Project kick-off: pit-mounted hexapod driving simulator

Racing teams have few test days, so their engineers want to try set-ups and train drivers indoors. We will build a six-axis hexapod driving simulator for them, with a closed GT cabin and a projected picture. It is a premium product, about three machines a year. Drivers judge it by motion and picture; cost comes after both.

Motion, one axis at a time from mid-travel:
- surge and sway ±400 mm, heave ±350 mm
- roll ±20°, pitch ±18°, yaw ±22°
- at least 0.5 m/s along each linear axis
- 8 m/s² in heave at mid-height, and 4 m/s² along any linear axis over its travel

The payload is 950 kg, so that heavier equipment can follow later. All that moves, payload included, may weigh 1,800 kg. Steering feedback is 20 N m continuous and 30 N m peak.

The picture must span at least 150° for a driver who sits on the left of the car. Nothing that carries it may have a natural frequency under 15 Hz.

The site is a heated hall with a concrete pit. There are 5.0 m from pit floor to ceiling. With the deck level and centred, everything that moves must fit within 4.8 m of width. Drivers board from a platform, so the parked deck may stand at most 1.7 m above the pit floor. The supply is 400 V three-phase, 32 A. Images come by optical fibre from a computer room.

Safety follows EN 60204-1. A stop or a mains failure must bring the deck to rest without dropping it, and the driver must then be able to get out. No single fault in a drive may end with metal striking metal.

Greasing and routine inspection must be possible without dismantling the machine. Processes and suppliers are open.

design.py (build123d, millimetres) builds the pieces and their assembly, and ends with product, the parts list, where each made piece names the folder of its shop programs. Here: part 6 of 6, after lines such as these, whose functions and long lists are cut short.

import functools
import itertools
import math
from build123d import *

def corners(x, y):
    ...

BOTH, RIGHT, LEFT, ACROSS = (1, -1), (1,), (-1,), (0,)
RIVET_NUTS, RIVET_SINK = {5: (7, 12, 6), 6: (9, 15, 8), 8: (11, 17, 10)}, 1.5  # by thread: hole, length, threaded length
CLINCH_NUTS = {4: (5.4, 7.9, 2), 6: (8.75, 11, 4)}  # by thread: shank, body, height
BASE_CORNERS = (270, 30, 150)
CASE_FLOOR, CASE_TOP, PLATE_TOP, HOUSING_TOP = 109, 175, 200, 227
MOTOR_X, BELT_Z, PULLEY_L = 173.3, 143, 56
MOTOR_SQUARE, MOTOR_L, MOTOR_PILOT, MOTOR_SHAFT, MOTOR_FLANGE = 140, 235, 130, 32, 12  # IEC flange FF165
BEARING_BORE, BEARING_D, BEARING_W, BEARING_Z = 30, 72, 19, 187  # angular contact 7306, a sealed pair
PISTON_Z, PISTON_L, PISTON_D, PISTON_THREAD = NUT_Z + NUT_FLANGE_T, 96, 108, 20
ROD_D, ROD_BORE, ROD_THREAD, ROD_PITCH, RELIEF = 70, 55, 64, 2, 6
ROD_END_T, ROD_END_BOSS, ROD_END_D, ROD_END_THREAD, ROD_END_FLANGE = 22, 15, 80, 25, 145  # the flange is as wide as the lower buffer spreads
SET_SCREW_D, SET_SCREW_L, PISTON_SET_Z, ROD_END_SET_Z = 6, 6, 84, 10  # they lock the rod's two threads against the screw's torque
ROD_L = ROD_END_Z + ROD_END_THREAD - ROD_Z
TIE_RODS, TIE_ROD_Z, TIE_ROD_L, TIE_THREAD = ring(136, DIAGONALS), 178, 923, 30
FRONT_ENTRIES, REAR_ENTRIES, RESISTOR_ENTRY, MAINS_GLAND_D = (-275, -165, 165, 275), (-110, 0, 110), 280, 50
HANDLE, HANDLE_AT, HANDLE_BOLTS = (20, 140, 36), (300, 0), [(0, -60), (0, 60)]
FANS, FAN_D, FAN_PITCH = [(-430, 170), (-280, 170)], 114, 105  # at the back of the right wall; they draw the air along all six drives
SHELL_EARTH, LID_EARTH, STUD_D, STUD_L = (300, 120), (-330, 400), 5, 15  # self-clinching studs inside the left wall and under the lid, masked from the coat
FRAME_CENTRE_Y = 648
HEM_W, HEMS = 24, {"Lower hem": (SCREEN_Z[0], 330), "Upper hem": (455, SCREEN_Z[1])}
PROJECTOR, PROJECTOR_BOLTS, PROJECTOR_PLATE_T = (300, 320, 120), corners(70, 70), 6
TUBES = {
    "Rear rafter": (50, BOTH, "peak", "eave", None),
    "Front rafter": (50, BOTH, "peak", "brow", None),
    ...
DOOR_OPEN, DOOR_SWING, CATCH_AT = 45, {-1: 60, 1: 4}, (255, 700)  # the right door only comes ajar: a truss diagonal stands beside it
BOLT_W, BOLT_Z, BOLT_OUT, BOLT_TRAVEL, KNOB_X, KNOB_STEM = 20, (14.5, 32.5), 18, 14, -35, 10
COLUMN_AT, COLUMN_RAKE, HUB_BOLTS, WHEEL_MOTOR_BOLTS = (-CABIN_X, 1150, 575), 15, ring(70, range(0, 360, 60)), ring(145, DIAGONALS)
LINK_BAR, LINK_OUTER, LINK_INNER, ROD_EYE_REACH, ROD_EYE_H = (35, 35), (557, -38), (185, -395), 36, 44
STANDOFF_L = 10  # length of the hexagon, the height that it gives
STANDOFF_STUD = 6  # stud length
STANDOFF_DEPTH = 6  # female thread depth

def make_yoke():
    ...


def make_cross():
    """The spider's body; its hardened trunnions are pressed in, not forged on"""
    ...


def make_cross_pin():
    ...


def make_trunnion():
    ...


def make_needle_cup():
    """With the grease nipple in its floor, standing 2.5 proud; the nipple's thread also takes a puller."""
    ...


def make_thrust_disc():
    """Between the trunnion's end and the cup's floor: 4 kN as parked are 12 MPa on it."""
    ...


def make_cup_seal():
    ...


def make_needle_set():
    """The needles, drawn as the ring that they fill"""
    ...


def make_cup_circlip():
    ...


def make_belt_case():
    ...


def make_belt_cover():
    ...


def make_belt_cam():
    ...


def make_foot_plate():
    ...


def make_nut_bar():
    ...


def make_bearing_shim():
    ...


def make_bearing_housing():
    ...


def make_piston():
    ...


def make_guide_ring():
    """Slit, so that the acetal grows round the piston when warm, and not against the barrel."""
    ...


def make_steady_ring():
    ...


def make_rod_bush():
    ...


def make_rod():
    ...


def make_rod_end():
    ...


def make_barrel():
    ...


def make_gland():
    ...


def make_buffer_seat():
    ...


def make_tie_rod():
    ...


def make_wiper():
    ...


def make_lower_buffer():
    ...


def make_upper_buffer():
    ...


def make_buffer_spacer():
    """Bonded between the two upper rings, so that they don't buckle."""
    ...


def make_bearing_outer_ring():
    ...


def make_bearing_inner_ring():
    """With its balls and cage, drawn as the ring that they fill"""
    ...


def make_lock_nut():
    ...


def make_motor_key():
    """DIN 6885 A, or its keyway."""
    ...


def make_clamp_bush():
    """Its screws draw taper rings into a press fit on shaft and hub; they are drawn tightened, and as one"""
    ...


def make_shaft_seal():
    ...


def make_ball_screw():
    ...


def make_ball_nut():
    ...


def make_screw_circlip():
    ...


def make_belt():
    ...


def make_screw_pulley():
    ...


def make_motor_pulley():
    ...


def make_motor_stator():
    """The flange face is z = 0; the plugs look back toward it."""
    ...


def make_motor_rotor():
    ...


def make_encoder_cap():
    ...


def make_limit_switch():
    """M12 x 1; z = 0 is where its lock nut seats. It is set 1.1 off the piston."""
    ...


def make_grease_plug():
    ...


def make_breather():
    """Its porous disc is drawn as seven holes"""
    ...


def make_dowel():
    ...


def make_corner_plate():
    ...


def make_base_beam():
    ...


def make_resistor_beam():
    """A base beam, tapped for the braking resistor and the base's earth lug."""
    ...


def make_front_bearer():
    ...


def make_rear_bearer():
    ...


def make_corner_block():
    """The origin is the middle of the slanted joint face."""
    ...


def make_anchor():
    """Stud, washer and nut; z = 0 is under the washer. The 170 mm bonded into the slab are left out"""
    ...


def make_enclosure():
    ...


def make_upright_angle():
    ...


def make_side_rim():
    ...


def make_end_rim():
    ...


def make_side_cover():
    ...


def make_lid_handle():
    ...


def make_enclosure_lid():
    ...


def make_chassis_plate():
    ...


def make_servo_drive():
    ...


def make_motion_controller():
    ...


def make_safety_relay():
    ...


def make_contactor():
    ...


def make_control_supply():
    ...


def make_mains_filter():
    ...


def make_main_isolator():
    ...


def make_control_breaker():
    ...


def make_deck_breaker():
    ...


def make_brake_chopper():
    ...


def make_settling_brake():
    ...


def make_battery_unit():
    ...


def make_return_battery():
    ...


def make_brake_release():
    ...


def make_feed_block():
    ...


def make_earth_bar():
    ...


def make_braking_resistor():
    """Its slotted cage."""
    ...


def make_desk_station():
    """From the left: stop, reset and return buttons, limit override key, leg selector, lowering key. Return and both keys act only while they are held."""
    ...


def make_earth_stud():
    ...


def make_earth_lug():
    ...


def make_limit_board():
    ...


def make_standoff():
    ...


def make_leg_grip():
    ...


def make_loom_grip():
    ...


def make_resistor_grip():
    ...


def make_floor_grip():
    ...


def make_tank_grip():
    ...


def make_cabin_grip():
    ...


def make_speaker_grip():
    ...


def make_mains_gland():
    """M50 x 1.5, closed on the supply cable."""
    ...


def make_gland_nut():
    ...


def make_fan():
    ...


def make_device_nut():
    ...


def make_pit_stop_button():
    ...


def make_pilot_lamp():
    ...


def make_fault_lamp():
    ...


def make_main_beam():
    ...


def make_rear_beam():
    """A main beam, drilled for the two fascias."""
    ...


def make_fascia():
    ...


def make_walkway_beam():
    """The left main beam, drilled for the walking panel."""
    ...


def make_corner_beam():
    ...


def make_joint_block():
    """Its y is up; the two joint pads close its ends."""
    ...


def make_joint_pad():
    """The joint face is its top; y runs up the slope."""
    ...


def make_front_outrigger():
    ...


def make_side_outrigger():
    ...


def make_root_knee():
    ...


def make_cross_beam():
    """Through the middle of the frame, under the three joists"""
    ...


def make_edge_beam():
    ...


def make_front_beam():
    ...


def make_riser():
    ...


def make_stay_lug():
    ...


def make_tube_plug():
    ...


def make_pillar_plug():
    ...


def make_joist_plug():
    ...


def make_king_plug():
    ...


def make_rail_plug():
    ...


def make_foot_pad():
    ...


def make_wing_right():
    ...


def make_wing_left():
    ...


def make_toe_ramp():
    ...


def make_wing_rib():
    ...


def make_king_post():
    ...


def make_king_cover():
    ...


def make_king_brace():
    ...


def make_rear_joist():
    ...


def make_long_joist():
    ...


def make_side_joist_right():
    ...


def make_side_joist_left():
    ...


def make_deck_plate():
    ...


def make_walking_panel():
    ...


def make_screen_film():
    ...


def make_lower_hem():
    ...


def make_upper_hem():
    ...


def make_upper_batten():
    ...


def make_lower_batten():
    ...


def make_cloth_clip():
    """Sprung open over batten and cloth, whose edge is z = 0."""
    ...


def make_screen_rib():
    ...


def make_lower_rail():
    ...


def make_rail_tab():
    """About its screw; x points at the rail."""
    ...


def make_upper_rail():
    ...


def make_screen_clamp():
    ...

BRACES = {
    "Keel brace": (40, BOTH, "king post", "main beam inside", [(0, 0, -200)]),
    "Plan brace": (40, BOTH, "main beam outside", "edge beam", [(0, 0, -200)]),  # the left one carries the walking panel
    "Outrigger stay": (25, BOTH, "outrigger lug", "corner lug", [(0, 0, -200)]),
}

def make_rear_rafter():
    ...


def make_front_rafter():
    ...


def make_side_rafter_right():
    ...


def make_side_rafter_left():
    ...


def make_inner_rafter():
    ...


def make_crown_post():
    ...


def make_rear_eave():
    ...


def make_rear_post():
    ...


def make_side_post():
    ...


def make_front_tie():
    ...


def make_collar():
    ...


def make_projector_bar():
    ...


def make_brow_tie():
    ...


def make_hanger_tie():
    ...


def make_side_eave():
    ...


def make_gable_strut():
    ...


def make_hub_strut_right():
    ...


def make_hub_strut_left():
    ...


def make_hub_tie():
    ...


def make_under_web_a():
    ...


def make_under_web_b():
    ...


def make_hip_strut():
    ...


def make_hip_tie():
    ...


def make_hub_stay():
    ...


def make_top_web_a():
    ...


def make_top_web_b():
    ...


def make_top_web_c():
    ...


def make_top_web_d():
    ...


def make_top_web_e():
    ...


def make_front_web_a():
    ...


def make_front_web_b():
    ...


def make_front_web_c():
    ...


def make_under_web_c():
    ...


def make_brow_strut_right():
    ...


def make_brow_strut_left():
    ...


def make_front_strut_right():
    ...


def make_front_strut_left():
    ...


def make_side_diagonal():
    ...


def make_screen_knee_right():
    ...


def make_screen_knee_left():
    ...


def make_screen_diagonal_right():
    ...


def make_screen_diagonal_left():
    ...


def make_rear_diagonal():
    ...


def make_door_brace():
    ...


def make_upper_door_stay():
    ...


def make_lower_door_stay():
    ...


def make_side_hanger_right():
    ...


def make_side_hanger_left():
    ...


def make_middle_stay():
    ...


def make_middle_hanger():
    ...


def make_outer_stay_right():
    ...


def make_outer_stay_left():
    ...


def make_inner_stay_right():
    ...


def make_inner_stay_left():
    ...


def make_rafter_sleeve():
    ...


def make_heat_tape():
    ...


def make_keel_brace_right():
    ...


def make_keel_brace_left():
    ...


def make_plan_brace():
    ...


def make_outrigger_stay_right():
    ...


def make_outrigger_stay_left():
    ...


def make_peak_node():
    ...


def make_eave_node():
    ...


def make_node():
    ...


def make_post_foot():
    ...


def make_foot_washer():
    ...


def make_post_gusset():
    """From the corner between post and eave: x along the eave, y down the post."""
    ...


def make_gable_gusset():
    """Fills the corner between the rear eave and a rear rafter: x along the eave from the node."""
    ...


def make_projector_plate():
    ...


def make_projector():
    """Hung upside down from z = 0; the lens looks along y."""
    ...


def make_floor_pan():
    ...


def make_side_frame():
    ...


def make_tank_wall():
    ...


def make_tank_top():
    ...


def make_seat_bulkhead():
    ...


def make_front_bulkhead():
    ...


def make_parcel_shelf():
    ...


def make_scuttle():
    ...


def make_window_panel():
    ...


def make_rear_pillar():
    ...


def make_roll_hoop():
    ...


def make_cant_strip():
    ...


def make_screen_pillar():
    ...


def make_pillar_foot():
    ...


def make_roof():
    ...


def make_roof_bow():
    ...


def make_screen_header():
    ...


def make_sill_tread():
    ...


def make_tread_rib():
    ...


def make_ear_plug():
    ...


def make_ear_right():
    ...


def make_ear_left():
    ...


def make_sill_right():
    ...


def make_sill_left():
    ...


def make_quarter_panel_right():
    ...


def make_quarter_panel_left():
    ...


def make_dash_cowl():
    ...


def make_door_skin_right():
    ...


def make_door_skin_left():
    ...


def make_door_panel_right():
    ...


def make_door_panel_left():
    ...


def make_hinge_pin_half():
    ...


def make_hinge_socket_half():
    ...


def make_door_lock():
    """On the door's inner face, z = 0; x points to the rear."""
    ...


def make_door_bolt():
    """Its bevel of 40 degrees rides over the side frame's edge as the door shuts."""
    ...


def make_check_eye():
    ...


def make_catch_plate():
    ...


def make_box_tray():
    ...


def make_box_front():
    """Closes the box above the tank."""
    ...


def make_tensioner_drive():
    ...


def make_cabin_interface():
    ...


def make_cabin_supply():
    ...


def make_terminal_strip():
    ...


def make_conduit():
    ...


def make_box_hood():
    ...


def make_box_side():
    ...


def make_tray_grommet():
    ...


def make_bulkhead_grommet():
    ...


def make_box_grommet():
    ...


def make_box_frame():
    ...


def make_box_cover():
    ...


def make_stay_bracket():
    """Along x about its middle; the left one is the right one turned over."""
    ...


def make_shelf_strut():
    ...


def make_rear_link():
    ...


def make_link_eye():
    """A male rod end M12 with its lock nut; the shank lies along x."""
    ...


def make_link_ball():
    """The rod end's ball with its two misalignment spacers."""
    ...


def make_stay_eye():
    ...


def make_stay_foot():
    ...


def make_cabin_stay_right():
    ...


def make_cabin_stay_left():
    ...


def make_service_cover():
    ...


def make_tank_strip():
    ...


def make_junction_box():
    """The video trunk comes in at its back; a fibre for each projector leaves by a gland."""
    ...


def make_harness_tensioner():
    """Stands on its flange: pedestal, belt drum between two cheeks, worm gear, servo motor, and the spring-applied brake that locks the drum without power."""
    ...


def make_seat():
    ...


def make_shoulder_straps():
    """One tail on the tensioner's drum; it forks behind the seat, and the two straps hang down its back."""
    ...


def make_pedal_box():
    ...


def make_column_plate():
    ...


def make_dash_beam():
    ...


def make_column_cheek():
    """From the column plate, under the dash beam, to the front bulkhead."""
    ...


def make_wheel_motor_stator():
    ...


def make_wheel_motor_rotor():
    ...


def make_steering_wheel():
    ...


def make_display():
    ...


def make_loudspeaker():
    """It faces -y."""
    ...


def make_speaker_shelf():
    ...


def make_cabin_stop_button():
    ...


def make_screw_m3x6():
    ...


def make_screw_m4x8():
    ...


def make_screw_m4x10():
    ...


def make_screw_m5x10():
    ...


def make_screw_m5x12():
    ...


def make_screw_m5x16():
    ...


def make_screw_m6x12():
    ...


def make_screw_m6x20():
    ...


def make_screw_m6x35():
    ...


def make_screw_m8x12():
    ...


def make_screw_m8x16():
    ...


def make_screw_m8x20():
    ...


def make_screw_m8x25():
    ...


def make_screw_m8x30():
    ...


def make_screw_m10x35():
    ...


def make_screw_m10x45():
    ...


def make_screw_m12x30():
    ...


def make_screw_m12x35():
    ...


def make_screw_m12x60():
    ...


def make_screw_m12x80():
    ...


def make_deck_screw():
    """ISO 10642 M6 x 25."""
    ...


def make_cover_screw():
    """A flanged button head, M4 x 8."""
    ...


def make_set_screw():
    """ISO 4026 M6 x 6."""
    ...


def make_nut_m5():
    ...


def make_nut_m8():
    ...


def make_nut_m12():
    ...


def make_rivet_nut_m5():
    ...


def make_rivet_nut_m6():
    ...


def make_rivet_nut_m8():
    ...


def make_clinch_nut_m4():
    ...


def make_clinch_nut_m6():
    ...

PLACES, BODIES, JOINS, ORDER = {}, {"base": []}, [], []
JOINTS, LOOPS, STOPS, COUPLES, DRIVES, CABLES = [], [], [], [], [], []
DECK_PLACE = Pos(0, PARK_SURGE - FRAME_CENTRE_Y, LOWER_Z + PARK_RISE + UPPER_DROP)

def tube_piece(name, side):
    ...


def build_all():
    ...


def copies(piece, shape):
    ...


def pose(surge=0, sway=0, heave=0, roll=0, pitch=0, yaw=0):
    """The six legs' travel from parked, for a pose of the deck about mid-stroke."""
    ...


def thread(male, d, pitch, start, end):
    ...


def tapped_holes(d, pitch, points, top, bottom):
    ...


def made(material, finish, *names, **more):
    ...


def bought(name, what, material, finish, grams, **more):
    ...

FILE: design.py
def piece_list():
    black, satin, carbon, bright, anodised = "#0c0c0d paint", "#1a1a1c paint", "#2b2a28 paint", "bright steel", "#141416 anodised"
    motor = "brushless servo motor 400 V 4.9 kW, 18 N m rated, 45 N m peak, with long shaft 32 x 85, 24 V holding brake of 25 N m and multi-turn absolute encoder"
    wheel_motor = "direct-drive steering servo motor 230 V, 20 N m rated, 30 N m peak, with built-in drive and encoder"
    screw, bearing, needles = "ball screw and nut 40 x 25, ground and preloaded, ends machined, journal 30 k5, plain seal land 40 with a polished 20 degree lead-in", "angular contact ball bearing 7306-2RS, 30 x 72 x 19, sealed and greased for life", "full-complement needle bearing cup for universal joints, 25 x 35 x 21, with thrust disc, lip seal and grease nipple"
    eye, hinge = "male rod end M12 with lock nut and misalignment spacers", "weld-on lift-off hinge 100 x 20, aluminium with stainless pin"
    latch = "slam latch with pull knob and its own spring, bolt 20 x 18, travel 14, 20 N to draw, holds 3 kN"
    pieces = [
        made("mild steel S235", black, "Corner plate", "Base beam", "Resistor beam", "Front bearer", "Rear bearer", "Corner block", "Barrel"),
        made("mild steel S235", satin, "Main beam", "Rear beam", "Walkway beam", "Corner beam", "Joint block", "Joint pad", "King post", "King brace", "Front outrigger", "Side outrigger", "Edge beam", "Front beam",
             "Riser", "Stay lug", "Foot pad", "Wing right", "Wing left", "Wing rib", "Root knee", "Cross beam", "Rear joist", "Long joist", "Side joist right", "Side joist left", *[tube_piece(name, side) for name in BRACES for side in BOTH]),
        made("steel DC01", "#b4b4ac paint", "Enclosure", "Enclosure lid", "Side cover"),
        made("mild steel S235", "#b4b4ac paint", "Upright angle", "Side rim", "End rim"),
        made("mild steel S235", "zinc steel", "Catch plate", "Nut bar", "Belt cam"),
        made("aluminium 5052-H32", "aluminium", "Chassis plate", "Buffer spacer"),
        made("FR4", "green", "Limit board"),
        made("alloy steel 42CrMo4", "nickel", "Yoke", "Cross"),
        made("case-hardening steel 16MnCr5", "ground steel", "Cross pin", "Trunnion"),
        made("aluminium 6061-T6", anodised, "Belt case", "Bearing housing", "Gland", "Buffer seat"),
        made("aluminium 6061-T6", anodised, "Foot plate", threads=tapped_holes(12, 1.75, TIE_RODS, PLATE_TOP - CASE_TOP, 0)),
        made("steel C45", "blackened steel", "Piston", threads=[thread(False, ROD_THREAD, ROD_PITCH, PISTON_L, PISTON_L - PISTON_THREAD)]),
        made("steel C45", "#5a5b5e chrome", "Rod", threads=[thread(True, ROD_THREAD, ROD_PITCH, 0, PISTON_THREAD - RELIEF), thread(True, ROD_THREAD, ROD_PITCH, ROD_L - ROD_END_THREAD + RELIEF, ROD_L)]),
        made("steel C45", "blackened steel", "Rod end", threads=[thread(False, ROD_THREAD, ROD_PITCH, 0, ROD_END_THREAD)]),
        made("steel C45", "zinc steel", "Tie rod", threads=[thread(True, 12, 1.75, 0, TIE_THREAD), thread(True, 12, 1.75, TIE_ROD_L - TIE_THREAD, TIE_ROD_L)]),
        made("acetal (POM)", "white plastic", "Guide ring", "Steady ring"),
        made("phosphor bronze", "bronze", "Rod bush"),
        made("aluminium 6061-T6", carbon, "Peak node", "Eave node", "Node", "Post gusset", "Gable gusset", "Screen clamp", "Projector plate", *[tube_piece(name, side) for name, row in TUBES.items() for side in row[1]]),
        made("aluminium 6061-T6", "#8c8c8a paint", "Post foot"),
        made("mild steel S235", "#8c8c8a paint", "Toe ramp"),
        made("aluminium 6061-T6", satin, "Deck plate", "Screen rib", "Rail tab", "Lower rail", "Upper rail", "Lower batten", "Upper batten", "Rear pillar", "Stay bracket", "Shelf strut", "Stay eye", "Stay foot", "Cabin stay right", "Cabin stay left", "Box tray", "Box frame", "Column plate", "Column cheek", "Dash beam"),
        made("aluminium 6061-T6", black, "Screen pillar", "Screen header"),
        made("aluminium 6061-T6", "aluminium", "Rear link", "Rafter sleeve"),
        made("aluminium 5052-H32", black, "Floor pan", "Side frame", "Tank wall", "Tank top", "Seat bulkhead", "Front bulkhead", "Parcel shelf", "Scuttle", "Roll hoop", "Cant strip", "Pillar foot", "Speaker shelf", "Door panel right", "Door panel left", "Box hood", "Box side", "Box front", "Service cover", "Tank strip", "Belt cover", "King cover", "Roof bow", "Sill tread", "Tread rib"),
        made("aluminium 5052-H32", "#2e2f31 paint", "Window panel", "Box cover", "Fascia"),
        made("ABS", "#08080a plastic", "Roof", "Dash cowl", *[f"{name} {hand}" for name in ("Door skin", "Sill", "Quarter panel") for hand in ("right", "left")]),
        made("ABS", "#232325 plastic", "Ear right", "Ear left"),
        made("fabric", "#ece7de fabric", "Screen film", *HEMS, flexible=True),  # matt projection cloth, coated so that it doesn't fray
        made("plywood", "#4a3a28 paint", "Walking panel"),
        bought("Needle cup", needles, "case-hardened steel", bright, 63),
        bought("Thrust disc", needles, "bronze", "bronze", 9),
        bought("Cup seal", needles, "rubber NBR", "black rubber", 0.6),
        bought("Needle set", needles, "bearing steel 100Cr6", bright, 17),
        bought("Cup circlip", "bore circlip DIN 472 35 x 1.5, groove 37 x 1.6", "spring steel", "blackened spring steel", 3.4),
        bought("Screw circlip", "shaft circlip DIN 471 25 x 1.2, groove 23.9 x 1.3", "spring steel", "blackened spring steel", 1.8),
        bought("Ball screw", screw, "bearing steel", bright, 7950, threads=[thread(True, BEARING_BORE, 1.5, BELT_Z + PULLEY_L / 2, BEARING_Z + 1)]),
        bought("Ball nut", screw, "bearing steel", "grey steel", 1530),
        bought("Bearing outer ring", bearing, "bearing steel 100Cr6", "ground steel", 190),
        bought("Bearing inner ring", bearing, "bearing steel 100Cr6", "ground steel", 160),
        bought("Lock nut", "bearing lock nut KM6, M30 x 1.5, self-locking", "steel", bright, 45, threads=[thread(False, BEARING_BORE, 1.5, 0, 7)]),
        bought("Lower buffer", "solid polyurethane end buffer ring 120 x 90 x 65, 90 Shore A, 700 J and 52 kN in 32 mm", "polyurethane rubber", "black rubber", 385),
        bought("Upper buffer", "solid polyurethane end buffer ring 101 x 84 x 32, 95 Shore A, 225 J and 36 kN in 14 mm", "polyurethane rubber", "#c9a55a rubber", 94),
        bought("Wiper", "rod wiper 70 x 78 x 7/10, metal cased", "rubber NBR", "black rubber", 12),
        bought("Motor stator", motor, "aluminium, electrical steel and copper", black, 11500),
        bought("Motor rotor", motor, "steel and magnets", bright, 6500),
        bought("Encoder cap", motor, "aluminium", "#2f8fd8 paint", 400),
        bought("Clamp bush", "keyless locking assembly 25 x 50 x 20 with eight clamping screws, 350 N m, 28 kN axial", "steel", "blackened steel", 250),
        bought("Shaft seal", "rotary shaft seal 40 x 62 x 7, type A, nbr", "rubber NBR", "black rubber", 20),
        bought("Motor key", "parallel key DIN6885 A 10 x 8 x 40, steel C45", "steel C45", bright, 24),
        bought("Screw pulley", "timing pulley HTD 8M, 48 teeth, 50 mm belt, bore 25, counterbored 50 for a locking assembly", "aluminium", "aluminium", 1430),
        bought("Motor pulley", "timing pulley HTD 8M, 24 teeth, 50 mm belt, flanged, bore 32, keyway, tapped M6", "steel", "blackened steel", 740, threads=[thread(False, SET_SCREW_D, 1, (-MOTOR_SHAFT / 2, 0, 0), (-26, 0, 0))]),
        bought("Belt", "timing belt round-tooth 8 mm, 50 wide, endless, 640 long, 80 teeth", "rubber", "black rubber", 153, flexible=True),
        bought("Limit switch", "inductive proximity switch M12 x 1, PNP, make and break outputs, 24 V, 2 mm, flush, with lock nut", "brass", "nickel", 25, threads=[thread(True, 12, 1, -4.9, 0)]),
        bought("Grease plug", "short screw plug M8 x 1 with collar", "steel", "blackened steel", 4, threads=[thread(True, 8, 1, -4.5, 0)]),
        bought("Breather", "flat sintered breather M12 x 1", "brass", "nickel", 8, threads=[thread(True, 12, 1, -4.5, 0)]),
        bought("Bearing shim", "shim ring 56 x 72 x 0.5, steel, DIN 988", "steel", bright, 6),
        bought("Anchor", "bonded floor anchor M20 with washer and nut", "steel", "zinc steel", 210),
        bought("Foot washer", "heavy hardened washer DIN 6340 M8, 23 x 4", "steel", "zinc steel", 11),
        bought("Servo drive", "servo drive 400 V, 12 A rated, 27 A peak, with input fuses, safe torque off, safe stop 1, safely limited speed, position and direction, battery mode from 48 V DC, brake output and fieldbus", "aluminium and electronics", "#3a3d42 plastic", 3600),
        bought("Settling brake", "dynamic brake unit: three normally closed contacts 32 A, coil 24 V, and three resistors 2.2 ohm 3 kJ", "plastic and aluminium", "grey plastic", 600),
        bought("Motion controller", "real-time motion controller 24 V, with fieldbus", "aluminium and electronics", "aluminium", 1100),
        bought("Safety relay", "configurable two-channel safety relay 24 V, with 36 inputs, and 12 outputs that can each be delayed", "plastic", "yellow plastic", 600),
        bought("Contactor", "four-pole contactor 400 V 40 A, coil 24 V", "plastic", "grey plastic", 650),
        bought("Control supply", "power supply 400 V to 24 V 20 A", "aluminium and electronics", "aluminium", 1200),
        bought("Mains filter", "three-phase mains filter 400 V 36 A", "steel and electronics", "zinc steel", 1600),
        bought("Main isolator", "isolating circuit breaker, four poles, 400 V 32 A", "plastic", "light grey plastic", 480),
        bought("Control breaker", "circuit breaker, three poles, 400 V 6 A", "plastic", "light grey plastic", 360),
        bought("Deck breaker", "residual-current circuit breaker, two poles, 230 V 16 A, 30 mA", "plastic", "light grey plastic", 240),
        bought("Brake chopper", "brake chopper 750 V, 60 A peak", "aluminium and electronics", "#3a3d42 plastic", 1500),
        bought("Braking resistor", "steel-grid braking resistor 15 ohm, 3 kW steady, 37 kW for 2 s, in a finger-safe cage, with thermal switch", "steel", "zinc steel", 8000),
        bought("Battery unit", "DC buffer unit 24 V 20 A with sealed lead battery 3 Ah, charger and fuse", "lead and plastic", "#3a3d42 plastic", 3600),
        bought("Return battery", "rescue supply for a DC link: sealed lead battery 72 V 5 Ah, with charger 400 V, fuse 40 A, blocking diode and two-pole contactor, coil 24 V", "lead and steel", "#3a3d42 paint", 13000),
        bought("Brake release", "relay module 24 V: six two-pole changeover relays 6 A with forcibly guided contacts, each fused", "plastic", "grey plastic", 450),
        bought("Feed block", "finger-safe distribution block, four poles, 400 V 63 A, one inlet and seven outlets a pole", "plastic and brass", "grey plastic", 350),
        bought("Earth bar", "earth terminal bar, 14 screw terminals for 1.5 to 16 mm2", "brass", "nickel", 380),
        bought("Desk station", "operator's station 24 V: emergency stop with two normally closed contacts, reset and return buttons, two hold-to-run key switches, six-way selector, terminals for the pit gate and boarding step interlocks", "plastic", "yellow plastic", 950),
        bought("Lid handle", "bridge handle, 120 between two M5 inserts", "PA6", "black plastic", 55, threads=tapped_holes(5, 0.8, HANDLE_BOLTS, 0, 12)),
        bought("Earth lug", "earth cable lug M5, 10 mm2", "copper", "tin", 12),
        bought("Standoff", "male-female hexagon standoff M3 x 10 + 6, 5.5 across flats, brass", "brass", "brass", 2.23, threads=[thread(True, 3, 0.5, -0.75, -STANDOFF_STUD), thread(False, 3, 0.5, STANDOFF_L, STANDOFF_L - STANDOFF_DEPTH)]),
        bought("Leg grip", "split cord grip grommet for five cables, 60 mm hole in 2 mm sheet", "rubber EPDM", "black rubber", 55),
        bought("Loom grip", "split cord grip grommet for eight cables, 60 mm hole in 2 mm sheet", "rubber EPDM", "black rubber", 55),
        bought("Resistor grip", "split cord grip grommet for two cables, 60 mm hole in 2 mm sheet", "rubber EPDM", "black rubber", 55),
        bought("Floor grip", "split cord grip grommet for six cables, 60 mm hole in 6 mm plate", "rubber EPDM", "black rubber", 65),
        *[bought(f"{name} grip", f"split cord grip grommet for {count} cables, 60 mm hole in 4 mm sheet", "rubber EPDM", "black rubber", 60) for name, count in (("Tank", "five"), ("Cabin", "eleven"), ("Speaker", "four"))],
        bought("Conduit", "corrugated conduit NW 23, with end cuff 32", "PA6", "black plastic", 60),
        bought("Mains gland", "brass cable gland M50 x 1.5, cable 27 to 35 mm, IP68", "brass", "nickel", 330, threads=[thread(True, MAINS_GLAND_D, 1.5, 0, -10)]),
        bought("Gland nut", "lock nut M50 x 1.5 for a cable gland", "brass", "nickel", 48, threads=[thread(False, MAINS_GLAND_D, 1.5, 0, 5)]),
        bought("Tray grommet", "open grommet for a 40 mm hole in 15 mm plate", "rubber EPDM", "black rubber", 15),
        bought("Bulkhead grommet", "open grommet for a 70 mm hole in 4 mm sheet", "rubber EPDM", "black rubber", 16),
        bought("Box grommet", "open grommet for a 40 mm hole in 3 mm sheet", "rubber EPDM", "black rubber", 8),
        bought("Tube plug", "ribbed end plug for hollow section 70 x 50 x 4", "LDPE", "black plastic", 22),
        bought("Pillar plug", "ribbed end plug for hollow section 80 x 50 x 3", "LDPE", "black plastic", 22),
        bought("Joist plug", "ribbed end plug for hollow section 50 x 50 x 4", "LDPE", "light grey plastic", 16),
        bought("King plug", "ribbed end plug for hollow section 70 x 70 x 3", "LDPE", "black plastic", 24),
        bought("Rail plug", "ribbed end plug for hollow section 64 x 32 x 2", "LDPE", "black plastic", 10),
        bought("Cloth clip", "spring edge clip 20 wide, for 4 to 6 mm, 3 mm open when free", "spring steel", "zinc steel", 3, flexible=True),
        bought("Heat tape", "self-adhesive aluminium heat-shield tape, wound on", "aluminium", "aluminium", 15, flexible=True),
        bought("Fan", "axial fan 120 x 120 x 38, 24 V 8 W, 185 m3/h, with guard", "plastic", "black plastic", 300, threads=tapped_holes(4, 0.7, corners(FAN_PITCH / 2, FAN_PITCH / 2), 0, 38)),
        bought("Pit stop button", "emergency stop button 22 mm, two normally closed contacts, 24 V", "plastic", "red plastic", 60, threads=[thread(True, 22, 1, 0, -45)]),
        bought("Pilot lamp", "pilot lamp 22 mm, green LED, 24 V", "plastic", "green plastic", 25, threads=[thread(True, 22, 1, 0, -45)]),
        bought("Fault lamp", "pilot lamp 22 mm, amber LED, 24 V", "plastic", "#e09a1e plastic", 25, threads=[thread(True, 22, 1, 0, -45)]),
        bought("Device nut", "fixing nut M22 x 1 for panel devices", "plastic", "black plastic", 3, threads=[thread(False, 22, 1, 0, 7)]),
        bought("Projector", "simulation projector 230 V 350 W, 120 Hz, with wide-angle lens", "magnesium and electronics", "#202124 plastic", 8000, threads=tapped_holes(6, 1, PROJECTOR_BOLTS, 0, -12)),
        bought("Seat", "racing bucket seat with head restraint, lap belts, buckle and floor mount", "composite, foam and fabric", "black fabric", 16000),
        bought("Shoulder straps", "Y shoulder straps of a racing harness, 75 and 50 mm webbing", "polyester webbing fabric", "black fabric", 250, flexible=True),
        bought("Pedal box", "three-pedal box with load cell and position sensors, 12 V", "aluminium", "aluminium", 6000),
        bought("Wheel motor stator", wheel_motor, "aluminium, electrical steel and copper", black, 9000, threads=tapped_holes(8, 1.25, WHEEL_MOTOR_BOLTS, 0, -16)),
        bought("Wheel motor rotor", wheel_motor, "steel and magnets", bright, 5000, threads=tapped_holes(5, 0.8, HUB_BOLTS, 150, 138)),
        bought("Steering wheel", "racing steering wheel 330, six holes on 70", "aluminium and suede", "black fabric", 1200),
        bought("Display", "dashboard display 7 inch, 12 V", "plastic", "black plastic", 600),
        bought("Loudspeaker", "active monitor loudspeaker 230 V 50 W with foot", "aluminium and electronics", "#26272a paint", 3000),
        bought("Cabin stop button", "emergency stop station, two normally closed contacts, 24 V", "plastic", "red plastic", 220),
        bought("Harness tensioner", "harness tensioner unit 230 V 400 W, sealed, with its belt drum, worm gear and spring-applied brake; it holds 5 kN without power, and a stop ends its pay-out at 60 mm", "aluminium and steel", "#4a4a4c paint", 12000),
        bought("Tensioner drive", "amplifier for the harness tensioner, 230 V 400 W, with brake output", "aluminium and electronics", "#3a3d42 plastic", 1800),
        bought("Junction box", "fibre junction box with three couplers and three M12 glands", "plastic", "#26272a plastic", 350),
        bought("Terminal strip", "finger-safe rail terminals in nine blocks: fused ones for two circuits of 230 V 16 A, earth and signal terminals", "plastic and brass", "grey plastic", 700),
        bought("Cabin supply", "power supply 230 V to 12 V 8 A", "aluminium and electronics", "aluminium", 450),
        bought("Cabin interface", "fieldbus node 12 V with load-cell and analogue inputs, CAN, and four audio outputs", "aluminium and electronics", "aluminium", 700),
        bought("Door lock", latch, "zinc", black, 420),
        bought("Door bolt", latch, "steel", "zinc steel", 240),
        bought("Cover screw", "flanged button-head socket screw M4 x 8", "steel", "blackened steel", 1.4, threads=[thread(True, 4, 0.7, 0, -8)]),
        bought("Ear plug", "domed snap-in hole plug for a 50 mm hole in 3 mm sheet", "PA6", "#232325 plastic", 14),
        bought("Check eye", "swaged eye for 4 mm wire rope, hole 6.4", "stainless steel", "stainless steel", 10),
        bought("Link eye", eye, "steel", "zinc steel", 85, threads=[thread(True, 12, 1.75, (ROD_EYE_REACH, 0, 0), (ROD_EYE_REACH + 22, 0, 0))]),
        bought("Link ball", eye, "bearing steel", bright, 35),
        bought("Hinge pin half", hinge, "aluminium", black, 60),
        bought("Hinge socket half", hinge, "aluminium", black, 33),
        {name: {"bought": f"ISO4762 {name[6:]}", "finish": "zinc steel"} for name in PLACES if name.startswith("Screw M")},
        {"Deck screw": {"bought": "ISO10642 M6x25"}, "Set screw": {"bought": "ISO4026 M6x6"}, "Dowel": {"bought": "ISO2338 8x24"}, "Earth stud": {"bought": f"STUD M{STUD_D}x{STUD_L}"}},
        {f"Nut M{d}": {"bought": f"ISO7040 M{d}"} for d in (5, 8, 12)},
        {f"Clinch nut M{d}": {"bought": f"CLINCH M{d}"} for d in CLINCH_NUTS},
        *[bought(f"Rivet nut M{d}", f"blind rivet nut M{d}, countersunk head, sheet 1.5-4.5, steel", "steel", "zinc steel", d - 3, threads=[thread(False, d, pitch, RIVET_NUTS[d][2] - RIVET_NUTS[d][1], -RIVET_NUTS[d][1])])
          for d, pitch in ((5, 0.8), (6, 1), (8, 1.25))],
    ]
    return {name: entry for group in pieces for name, entry in group.items()}


if __name__ == "__main__":
    build_all()
    assembly = Compound(children=[
        *copies("Corner plate", make_corner_plate()),  # Corner plate
        *copies("Resistor beam", make_resistor_beam()),  # Resistor beam
        *copies("Base beam", make_base_beam()),  # Base beam
        *copies("Front bearer", make_front_bearer()),  # Front bearer
        *copies("Rivet nut M8", make_rivet_nut_m8()),  # Rivet nut M8
        *copies("Rear bearer", make_rear_bearer()),  # Rear bearer
        *copies("Dowel", make_dowel()),  # Dowel
        *copies("Corner block", make_corner_block()),  # Corner block
        *copies("Anchor", make_anchor()),  # Anchor
        *copies("Braking resistor", make_braking_resistor()),  # Braking resistor
        *copies("Screw M6x12", make_screw_m6x12()),  # Screw M6x12
        *copies("Enclosure", make_enclosure()),  # Enclosure
        *copies("Upright angle", make_upright_angle()),  # Upright angle
        *copies("Side rim", make_side_rim()),  # Side rim
        *copies("End rim", make_end_rim()),  # End rim
        *copies("Chassis plate", make_chassis_plate()),  # Chassis plate
        *copies("Screw M8x30", make_screw_m8x30()),  # Screw M8x30
        *copies("Servo drive", make_servo_drive()),  # Servo drive

        *copies("Motion controller", make_motion_controller()),  # Motion controller
        *copies("Settling brake", make_settling_brake()),  # Settling brake
        *copies("Safety relay", make_safety_relay()),  # Safety relay
        *copies("Contactor", make_contactor()),  # Contactor
        *copies("Control supply", make_control_supply()),  # Control supply
        *copies("Mains filter", make_mains_filter()),  # Mains filter
        *copies("Main isolator", make_main_isolator()),  # Main isolator
        *copies("Control breaker", make_control_breaker()),  # Control breaker
        *copies("Deck breaker", make_deck_breaker()),  # Deck breaker
        *copies("Brake chopper", make_brake_chopper()),  # Brake chopper
        *copies("Battery unit", make_battery_unit()),  # Battery unit
        *copies("Return battery", make_return_battery()),  # Return battery
        *copies("Brake release", make_brake_release()),  # Brake release
        *copies("Feed block", make_feed_block()),  # Feed block
        *copies("Earth bar", make_earth_bar()),  # Earth bar
        *copies("Earth lug", make_earth_lug()),  # Earth lug
        *copies("Screw M5x10", make_screw_m5x10()),  # Screw M5x10
        *copies("Standoff", make_standoff()),  # Standoff
        *copies("Limit board", make_limit_board()),  # Limit board
        *copies("Screw M3x6", make_screw_m3x6()),  # Screw M3x6
        *copies("Leg grip", make_leg_grip()),  # Leg grip
        *copies("Loom grip", make_loom_grip()),  # Loom grip
        *copies("Resistor grip", make_resistor_grip()),  # Resistor grip
        *copies("Mains gland", make_mains_gland()),  # Mains gland
        *copies("Gland nut", make_gland_nut()),  # Gland nut
        *copies("Pit stop button", make_pit_stop_button()),  # Pit stop button
        *copies("Device nut", make_device_nut()),  # Device nut
        *copies("Pilot lamp", make_pilot_lamp()),  # Pilot lamp
        *copies("Fault lamp", make_fault_lamp()),  # Fault lamp
        *copies("Fan", make_fan()),  # Fan
        *copies("Screw M4x10", make_screw_m4x10()),  # Screw M4x10
        *copies("Earth stud", make_earth_stud()),  # Earth stud
        *copies("Nut M5", make_nut_m5()),  # Nut M5
        *copies("Clinch nut M4", make_clinch_nut_m4()),  # Clinch nut M4
        *copies("Side cover", make_side_cover()),  # Side cover
        *copies("Enclosure lid", make_enclosure_lid()),  # Enclosure lid
        *copies("Lid handle", make_lid_handle()),  # Lid handle
        *copies("Desk station", make_desk_station()),  # Desk station
        *copies("Ball screw", make_ball_screw()),  # Ball screw
        *copies("Ball nut", make_ball_nut()),  # Ball nut
        *copies("Steady ring", make_steady_ring()),  # Steady ring
        *copies("Screw circlip", make_screw_circlip()),  # Screw circlip
        *copies("Guide ring", make_guide_ring()),  # Guide ring
        *copies("Piston", make_piston()),  # Piston
        *copies("Screw M8x25", make_screw_m8x25()),  # Screw M8x25
        *copies("Bearing housing", make_bearing_housing()),  # Bearing housing
        *copies("Shaft seal", make_shaft_seal()),  # Shaft seal
        *copies("Bearing shim", make_bearing_shim()),  # Bearing shim
        *copies("Bearing outer ring", make_bearing_outer_ring()),  # Bearing outer ring
        *copies("Bearing inner ring", make_bearing_inner_ring()),  # Bearing inner ring
        *copies("Lock nut", make_lock_nut()),  # Lock nut
        *copies("Rod", make_rod()),  # Rod
        *copies("Set screw", make_set_screw()),  # Set screw
        *copies("Foot plate", make_foot_plate()),  # Foot plate
        *copies("Barrel", make_barrel()),  # Barrel
        *copies("Gland", make_gland()),  # Gland
        *copies("Rod bush", make_rod_bush()),  # Rod bush
        *copies("Wiper", make_wiper()),  # Wiper
        *copies("Upper buffer", make_upper_buffer()),  # Upper buffer
        *copies("Buffer spacer", make_buffer_spacer()),  # Buffer spacer
        *copies("Buffer seat", make_buffer_seat()),  # Buffer seat
        *copies("Lower buffer", make_lower_buffer()),  # Lower buffer
        *copies("Tie rod", make_tie_rod()),  # Tie rod
        *copies("Nut M12", make_nut_m12()),  # Nut M12
        *copies("Rod end", make_rod_end()),  # Rod end
        *copies("Limit switch", make_limit_switch()),  # Limit switch
        *copies("Breather", make_breather()),  # Breather
        *copies("Grease plug", make_grease_plug()),  # Grease plug
        *copies("Motor stator", make_motor_stator()),  # Motor stator
        *copies("Motor rotor", make_motor_rotor()),  # Motor rotor
        *copies("Encoder cap", make_encoder_cap()),  # Encoder cap
        *copies("Nut bar", make_nut_bar()),  # Nut bar
        *copies("Screw M10x35", make_screw_m10x35()),  # Screw M10x35
        *copies("Belt cam", make_belt_cam()),  # Belt cam
        *copies("Motor key", make_motor_key()),  # Motor key
        *copies("Motor pulley", make_motor_pulley()),  # Motor pulley
        *copies("Belt", make_belt()),  # Belt
        *copies("Screw pulley", make_screw_pulley()),  # Screw pulley
        *copies("Clamp bush", make_clamp_bush()),  # Clamp bush
        *copies("Belt case", make_belt_case()),  # Belt case
        *copies("Belt cover", make_belt_cover()),  # Belt cover
        *copies("Screw M10x45", make_screw_m10x45()),  # Screw M10x45
        *copies("Yoke", make_yoke()),  # Yoke
        *copies("Cross", make_cross()),  # Cross
        *copies("Cross pin", make_cross_pin()),  # Cross pin
        *copies("Needle cup", make_needle_cup()),  # Needle cup
        *copies("Thrust disc", make_thrust_disc()),  # Thrust disc
        *copies("Needle set", make_needle_set()),  # Needle set
        *copies("Cup seal", make_cup_seal()),  # Cup seal
        *copies("Cup circlip", make_cup_circlip()),  # Cup circlip
        *copies("Trunnion", make_trunnion()),  # Trunnion
        *copies("Screw M12x35", make_screw_m12x35()),  # Screw M12x35
        *copies("Screw M12x30", make_screw_m12x30()),  # Screw M12x30
        *copies("Rear beam", make_rear_beam()),  # Rear beam
        *copies("Corner beam", make_corner_beam()),  # Corner beam
        *copies("Main beam", make_main_beam()),  # Main beam
        *copies("Joint block", make_joint_block()),  # Joint block
        *copies("Walkway beam", make_walkway_beam()),  # Walkway beam
        *copies("Joint pad", make_joint_pad()),  # Joint pad
        *copies("King post", make_king_post()),  # King post
        *copies("King brace", make_king_brace()),  # King brace
        *copies("Keel brace right", make_keel_brace_right()),  # Keel brace right
        *copies("Front outrigger", make_front_outrigger()),  # Front outrigger
        *copies("Side outrigger", make_side_outrigger()),  # Side outrigger
        *copies("Root knee", make_root_knee()),  # Root knee
        *copies("Edge beam", make_edge_beam()),  # Edge beam
        *copies("Plan brace", make_plan_brace()),  # Plan brace
        *copies("Stay lug", make_stay_lug()),  # Stay lug
        *copies("Riser", make_riser()),  # Riser
        *copies("Outrigger stay right", make_outrigger_stay_right()),  # Outrigger stay right
        *copies("Wing rib", make_wing_rib()),  # Wing rib
        *copies("Wing right", make_wing_right()),  # Wing right
        *copies("Foot pad", make_foot_pad()),  # Foot pad
        *copies("Keel brace left", make_keel_brace_left()),  # Keel brace left
        *copies("Outrigger stay left", make_outrigger_stay_left()),  # Outrigger stay left
        *copies("Wing left", make_wing_left()),  # Wing left
        *copies("Toe ramp", make_toe_ramp()),  # Toe ramp
        *copies("Front beam", make_front_beam()),  # Front beam
        *copies("Rear joist", make_rear_joist()),  # Rear joist
        *copies("Cross beam", make_cross_beam()),  # Cross beam
        *copies("Long joist", make_long_joist()),  # Long joist
        *copies("Side joist right", make_side_joist_right()),  # Side joist right
        *copies("Side joist left", make_side_joist_left()),  # Side joist left
        *copies("Joist plug", make_joist_plug()),  # Joist plug
        *copies("King plug", make_king_plug()),  # King plug
        *copies("Rivet nut M5", make_rivet_nut_m5()),  # Rivet nut M5
        *copies("Rivet nut M6", make_rivet_nut_m6()),  # Rivet nut M6
        *copies("Tube plug", make_tube_plug()),  # Tube plug
        *copies("Deck plate", make_deck_plate()),  # Deck plate
        *copies("Deck screw", make_deck_screw()),  # Deck screw
        *copies("Fascia", make_fascia()),  # Fascia
        *copies("Screw M5x16", make_screw_m5x16()),  # Screw M5x16
        *copies("King cover", make_king_cover()),  # King cover
        *copies("Walking panel", make_walking_panel()),  # Walking panel
        *copies("Screw M6x35", make_screw_m6x35()),  # Screw M6x35
        *copies("Floor pan", make_floor_pan()),  # Floor pan
        *copies("Tank wall", make_tank_wall()),  # Tank wall
        *copies("Seat bulkhead", make_seat_bulkhead()),  # Seat bulkhead
        *copies("Tank top", make_tank_top()),  # Tank top
        *copies("Side frame", make_side_frame()),  # Side frame
        *copies("Front bulkhead", make_front_bulkhead()),  # Front bulkhead
        *copies("Box tray", make_box_tray()),  # Box tray
        *copies("Box hood", make_box_hood()),  # Box hood
        *copies("Box side", make_box_side()),  # Box side
        *copies("Box front", make_box_front()),  # Box front
        *copies("Box frame", make_box_frame()),  # Box frame
        *copies("Rear pillar", make_rear_pillar()),  # Rear pillar
        *copies("Stay bracket", make_stay_bracket()),  # Stay bracket
        *copies("Shelf strut", make_shelf_strut()),  # Shelf strut
        *copies("Speaker shelf", make_speaker_shelf()),  # Speaker shelf
        *copies("Hinge pin half", make_hinge_pin_half()),  # Hinge pin half
        *copies("Parcel shelf", make_parcel_shelf()),  # Parcel shelf
        *copies("Column cheek", make_column_cheek()),  # Column cheek
        *copies("Dash beam", make_dash_beam()),  # Dash beam
        *copies("Scuttle", make_scuttle()),  # Scuttle
        *copies("Column plate", make_column_plate()),  # Column plate
        *copies("Window panel", make_window_panel()),  # Window panel
        *copies("Pillar foot", make_pillar_foot()),  # Pillar foot
        *copies("Screen pillar", make_screen_pillar()),  # Screen pillar
        *copies("Screen header", make_screen_header()),  # Screen header
        *copies("Roll hoop", make_roll_hoop()),  # Roll hoop
        *copies("Cant strip", make_cant_strip()),  # Cant strip
        *copies("Roof bow", make_roof_bow()),  # Roof bow
        *copies("Tread rib", make_tread_rib()),  # Tread rib
        *copies("Sill tread", make_sill_tread()),  # Sill tread
        *copies("Pillar plug", make_pillar_plug()),  # Pillar plug
        *copies("Floor grip", make_floor_grip()),  # Floor grip
        *copies("Bulkhead grommet", make_bulkhead_grommet()),  # Bulkhead grommet
        *copies("Pedal box", make_pedal_box()),  # Pedal box
        *copies("Screw M8x20", make_screw_m8x20()),  # Screw M8x20
        *copies("Seat", make_seat()),  # Seat
        *copies("Wheel motor stator", make_wheel_motor_stator()),  # Wheel motor stator
        *copies("Wheel motor rotor", make_wheel_motor_rotor()),  # Wheel motor rotor
        *copies("Cabin stop button", make_cabin_stop_button()),  # Cabin stop button
        *copies("Steering wheel", make_steering_wheel()),  # Steering wheel
        *copies("Screw M5x12", make_screw_m5x12()),  # Screw M5x12
        *copies("Display", make_display()),  # Display
        *copies("Screw M4x8", make_screw_m4x8()),  # Screw M4x8
        *copies("Loudspeaker", make_loudspeaker()),  # Loudspeaker
        *copies("Tensioner drive", make_tensioner_drive()),  # Tensioner drive
        *copies("Cabin interface", make_cabin_interface()),  # Cabin interface
        *copies("Cabin supply", make_cabin_supply()),  # Cabin supply
        *copies("Terminal strip", make_terminal_strip()),  # Terminal strip
        *copies("Tank grip", make_tank_grip()),  # Tank grip
        *copies("Cabin grip", make_cabin_grip()),  # Cabin grip
        *copies("Speaker grip", make_speaker_grip()),  # Speaker grip
        *copies("Tray grommet", make_tray_grommet()),  # Tray grommet
        *copies("Conduit", make_conduit()),  # Conduit
        *copies("Box grommet", make_box_grommet()),  # Box grommet
        *copies("Harness tensioner", make_harness_tensioner()),  # Harness tensioner
        *copies("Service cover", make_service_cover()),  # Service cover
        *copies("Tank strip", make_tank_strip()),  # Tank strip
        *copies("Box cover", make_box_cover()),  # Box cover
        *copies("Screw M8x12", make_screw_m8x12()),  # Screw M8x12
        *copies("Nut M8", make_nut_m8()),  # Nut M8
        *copies("Shoulder straps", make_shoulder_straps()),  # Shoulder straps
        *copies("Rear link", make_rear_link()),  # Rear link
        *copies("Link eye", make_link_eye()),  # Link eye
        *copies("Link ball", make_link_ball()),  # Link ball
        *copies("Screw M12x60", make_screw_m12x60()),  # Screw M12x60
        *copies("Stay foot", make_stay_foot()),  # Stay foot
        *copies("Cabin stay right", make_cabin_stay_right()),  # Cabin stay right
        *copies("Stay eye", make_stay_eye()),  # Stay eye
        *copies("Screw M12x80", make_screw_m12x80()),  # Screw M12x80
        *copies("Screw M8x16", make_screw_m8x16()),  # Screw M8x16
        *copies("Cabin stay left", make_cabin_stay_left()),  # Cabin stay left
        *copies("Junction box", make_junction_box()),  # Junction box
        *copies("Dash cowl", make_dash_cowl()),  # Dash cowl
        *copies("Cover screw", make_cover_screw()),  # Cover screw
        *copies("Ear right", make_ear_right()),  # Ear right
        *copies("Ear plug", make_ear_plug()),  # Ear plug
        *copies("Sill right", make_sill_right()),  # Sill right
        *copies("Quarter panel right", make_quarter_panel_right()),  # Quarter panel right
        *copies("Door panel right", make_door_panel_right()),  # Door panel right
        *copies("Hinge socket half", make_hinge_socket_half()),  # Hinge socket half
        *copies("Clinch nut M6", make_clinch_nut_m6()),  # Clinch nut M6
        *copies("Door skin right", make_door_skin_right()),  # Door skin right
        *copies("Catch plate", make_catch_plate()),  # Catch plate
        *copies("Door lock", make_door_lock()),  # Door lock
        *copies("Door bolt", make_door_bolt()),  # Door bolt
        *copies("Ear left", make_ear_left()),  # Ear left
        *copies("Sill left", make_sill_left()),  # Sill left
        *copies("Quarter panel left", make_quarter_panel_left()),  # Quarter panel left
        *copies("Door panel left", make_door_panel_left()),  # Door panel left
        *copies("Check eye", make_check_eye()),  # Check eye
        *copies("Door skin left", make_door_skin_left()),  # Door skin left
        *copies("Roof", make_roof()),  # Roof
        *copies("Peak node", make_peak_node()),  # Peak node
        *copies("Rear rafter", make_rear_rafter()),  # Rear rafter
        *copies("Eave node", make_eave_node()),  # Eave node
        *copies("Front rafter", make_front_rafter()),  # Front rafter
        *copies("Node", make_node()),  # Node
        *copies("Side rafter right", make_side_rafter_right()),  # Side rafter right
        *copies("Rafter sleeve", make_rafter_sleeve()),  # Rafter sleeve
        *copies("Side rafter left", make_side_rafter_left()),  # Side rafter left
        *copies("Inner rafter", make_inner_rafter()),  # Inner rafter
        *copies("Crown post", make_crown_post()),  # Crown post
        *copies("Rear eave", make_rear_eave()),  # Rear eave
        *copies("Rear post", make_rear_post()),  # Rear post
        *copies("Front tie", make_front_tie()),  # Front tie
        *copies("Collar", make_collar()),  # Collar
        *copies("Projector bar", make_projector_bar()),  # Projector bar
        *copies("Brow tie", make_brow_tie()),  # Brow tie
        *copies("Hanger tie", make_hanger_tie()),  # Hanger tie
        *copies("Side eave", make_side_eave()),  # Side eave
        *copies("Gable strut", make_gable_strut()),  # Gable strut
        *copies("Hub strut right", make_hub_strut_right()),  # Hub strut right
        *copies("Hub strut left", make_hub_strut_left()),  # Hub strut left
        *copies("Hub tie", make_hub_tie()),  # Hub tie
        *copies("Under web A", make_under_web_a()),  # Under web A
        *copies("Under web B", make_under_web_b()),  # Under web B
        *copies("Hip strut", make_hip_strut()),  # Hip strut
        *copies("Hip tie", make_hip_tie()),  # Hip tie
        *copies("Hub stay", make_hub_stay()),  # Hub stay
        *copies("Top web A", make_top_web_a()),  # Top web A
        *copies("Top web B", make_top_web_b()),  # Top web B
        *copies("Top web C", make_top_web_c()),  # Top web C
        *copies("Top web D", make_top_web_d()),  # Top web D
        *copies("Top web E", make_top_web_e()),  # Top web E
        *copies("Front web A", make_front_web_a()),  # Front web A
        *copies("Front web B", make_front_web_b()),  # Front web B
        *copies("Front web C", make_front_web_c()),  # Front web C
        *copies("Under web C", make_under_web_c()),  # Under web C
        *copies("Lower rail", make_lower_rail()),  # Lower rail
        *copies("Rail tab", make_rail_tab()),  # Rail tab
        *copies("Screen rib", make_screen_rib()),  # Screen rib
        *copies("Upper rail", make_upper_rail()),  # Upper rail
        *copies("Upper batten", make_upper_batten()),  # Upper batten
        *copies("Lower batten", make_lower_batten()),  # Lower batten
        *copies("Rail plug", make_rail_plug()),  # Rail plug
        *copies("Side post", make_side_post()),  # Side post
        *copies("Brow strut right", make_brow_strut_right()),  # Brow strut right
        *copies("Brow strut left", make_brow_strut_left()),  # Brow strut left
        *copies("Front strut right", make_front_strut_right()),  # Front strut right
        *copies("Front strut left", make_front_strut_left()),  # Front strut left
        *copies("Side diagonal", make_side_diagonal()),  # Side diagonal
        *copies("Screen knee right", make_screen_knee_right()),  # Screen knee right
        *copies("Screen knee left", make_screen_knee_left()),  # Screen knee left
        *copies("Screen diagonal right", make_screen_diagonal_right()),  # Screen diagonal right
        *copies("Screen diagonal left", make_screen_diagonal_left()),  # Screen diagonal left
        *copies("Rear diagonal", make_rear_diagonal()),  # Rear diagonal
        *copies("Door brace", make_door_brace()),  # Door brace
        *copies("Upper door stay", make_upper_door_stay()),  # Upper door stay
        *copies("Lower door stay", make_lower_door_stay()),  # Lower door stay
        *copies("Side hanger right", make_side_hanger_right()),  # Side hanger right
        *copies("Side hanger left", make_side_hanger_left()),  # Side hanger left
        *copies("Outer stay right", make_outer_stay_right()),  # Outer stay right
        *copies("Outer stay left", make_outer_stay_left()),  # Outer stay left
        *copies("Inner stay right", make_inner_stay_right()),  # Inner stay right
        *copies("Inner stay left", make_inner_stay_left()),  # Inner stay left
        *copies("Middle stay", make_middle_stay()),  # Middle stay
        *copies("Middle hanger", make_middle_hanger()),  # Middle hanger
        *copies("Projector plate", make_projector_plate()),  # Projector plate
        *copies("Post foot", make_post_foot()),  # Post foot
        *copies("Post gusset", make_post_gusset()),  # Post gusset
        *copies("Gable gusset", make_gable_gusset()),  # Gable gusset
        *copies("Screen clamp", make_screen_clamp()),  # Screen clamp
        *copies("Heat tape", make_heat_tape()),  # Heat tape
        *copies("Screen film", make_screen_film()),  # Screen film
        *copies("Cloth clip", make_cloth_clip()),  # Cloth clip
        *copies("Lower hem", make_lower_hem()),  # Lower hem
        *copies("Upper hem", make_upper_hem()),  # Upper hem
        *copies("Projector", make_projector()),  # Projector
        *copies("Screw M6x20", make_screw_m6x20()),  # Screw M6x20
        *copies("Foot washer", make_foot_washer()),  # Foot washer
    ])
    product = {
        "name": "Hexapod driving simulator",
        "yearly": 3,
        "pieces": piece_list(),
        "bodies": BODIES,
        # bought bearings, seals, wipers and dowels are drawn at nominal size: their grip lies in their tolerance class
        "joins": JOINS,  # steel is MAG welded, aluminium TIG welded; threads without a locking nut get thread locker
        # singly and between the final limits, the deck reaches surge -485/+640, sway 505 and heave -410/+400 mm, roll 22.5, pitch -20.3/+22 and yaw 27 degrees;
        # with the legs at either end in any mix, the moving frame stays 70 mm or more clear of them
        "joints": JOINTS,
        "loops": LOOPS,
        "stops": STOPS,
        "couples": COUPLES,
        "drives": DRIVES,
        # the legs are rated for 1800 kg in all, of which deck, cabin, truss and rods take the rest
        "tools": [{"on": "Deck plate-1", "at": (DECK_PLACE * Pos(0, FRAME_CENTRE_Y, 500)).position, "payload_kg": 950}],
        "carries": [{"on": ["Seat-1"], "newtons": 1000}, {"on": ["Walking panel-1"], "newtons": 1000}],
        # 400 V three-phase, 32 A, from a lockable switch on the pit wall: floor cable > breaker > filter > two contactors in series > feed block > six fused drives (12 A, 27 A peak).
        # Holding the deck draws losses only; lifting 1800 kg at full speed draws 15 kW, and the deck's two circuits 3 kW more.
        # Earth, 10 mm2, one conductor a terminal: the supply's core > earth bar > chassis, shell, lid, base, chopper, control supply, six drives, and a core of its own in the loom
        # > earth bar in the rear box > tub, tensioner drive, moving frame and truss. Motors, resistor, projectors and loudspeakers are earthed through their cables.
        # DC link, 560 V (grey leads): six drives > chopper > resistor of 15 ohm outside, which takes 37 kW at 750 V and 3 kW steadily; the fastest descent returns 26 kW, hard driving 2 kW.
        # 72 V, 40 A: return battery, charged behind the 6 A breaker > its contactor and diode > DC link. A return draws up to 21 A and 5 Wh of its 360 Wh.
        # 24 V, 20 A: filter > 6 A breaker > control supply > battery unit > (blue leads) drives' logic and brakes, or the brake release, 9 A; controller 1 A, safety relay with its coils 2 A, limit board 0.3 A, fans, lamps.
        # 230 V, 16 A, always on: filter > first 30 mA breaker > loom > terminal strip in the rear box > projectors, loudspeakers, and the cabin supply, whose 12 V feed cabin interface, display and pedals.
        # 230 V, 16 A, switched: feed block > second 30 mA breaker > loom > terminal strip > steering motor and tensioner drive, which also opens the tensioner's brake.
        # Leg motor: orange cable 4 x 2.5 mm2 to its drive, with its settling brake across the windings. Encoder: green cable to the same drive.
        # Leg brake: black lead 2 x 1 mm2 to its relay in the brake release. At rest the relay passes on the drive's brake output; energised, it feeds the coil from the battery unit.
        # Fieldbus (green leads, grey in the loom): controller > drives, safety relay and cabin interface, which reads the pedals and feeds display and tensioner drive.
        # Screened black leads from the cabin interface: the fieldbus on to the steering motor's drive and encoder, and audio to each of the four loudspeakers.
        # Video: fibres from the computer room > loom > couplers in the junction box > white leads up the right post > each projector's optical input.
        # Safety relay, inputs: stop buttons in the cabin, on the desk station and on the enclosure; pit gate and boarding step; two door switches; the resistor's thermal switch;
        # twelve final limit switches (two black leads a leg > limit board); reset, return, override and lowering key on the desk station. Each drive also watches its own position and speed.
        # Safety relay, outputs (yellow leads): each drive's safe torque off, the two contactors, the settling brakes' coils, the return battery's contactor and the amber lamp.
        # Stop, category 1 of EN 60204-1, also at a loss of mains: the drives ramp down within 0.2 s at 5 m/s2 or less, and the holding brakes close at rest; after 0.3 s torque,
        # contactors and settling brakes' coils drop. Only a leg that trips its own final limit or speed watch loses its torque at once. The tensioner's brake keeps the harness locked.
        # Off a final limit: the held override key and reset give the torque back, for 25 mm/s and only away from the switch.
        # Rescue, with or without mains: while the return button is held, the drives level the deck and run it to the boarding pose at 50 mm/s; a dead leg stays braked, and the other five level the deck round it.
        # Without controller or drives: the lowering key shorts the windings and, by a lead of its own to the brake release, opens the brake of the one leg that the selector names.
        # In turn the longest leg that bears load is let down a little, at 50 to 110 mm/s, so the deck sinks level. Beyond 500 mm of forward surge the rear legs pull: they stay braked, and the deck is left by a ladder.
        "cables": CABLES,
        "order": ORDER,
        "show": [
            {"move": {"left latch": BOLT_TRAVEL}, "seconds": 0.1},
            {"move": {"left door": -DOOR_OPEN}, "seconds": 0.6},
            {"move": {"left latch": 0}, "seconds": 0.1},
            {"move": pose(), "seconds": 1},
            {"move": {**pose(surge=200, heave=60, pitch=10), "steering": 0}, "seconds": 0.8},
            {"move": {**pose(sway=-180, roll=10, yaw=8), "steering": 240}, "seconds": 0.9},
            {"move": {**pose(sway=180, roll=-10, yaw=-8), "steering": -240}, "seconds": 1.1},
            {"move": {**pose(heave=340), "steering": 0}, "seconds": 1},
            {"move": pose(surge=-200, heave=-60, pitch=-10), "seconds": 1.1},
        ],
        "stands": False,
        "mounted": [f"Anchor-{n + 1}" for n in range(len(PLACES["Anchor"]))] + [f"Corner plate-{n + 1}" for n in range(len(BASE_CORNERS))],
        "spec": {"grams": 1670000, "volts": 400, "watts": 22000},
    }
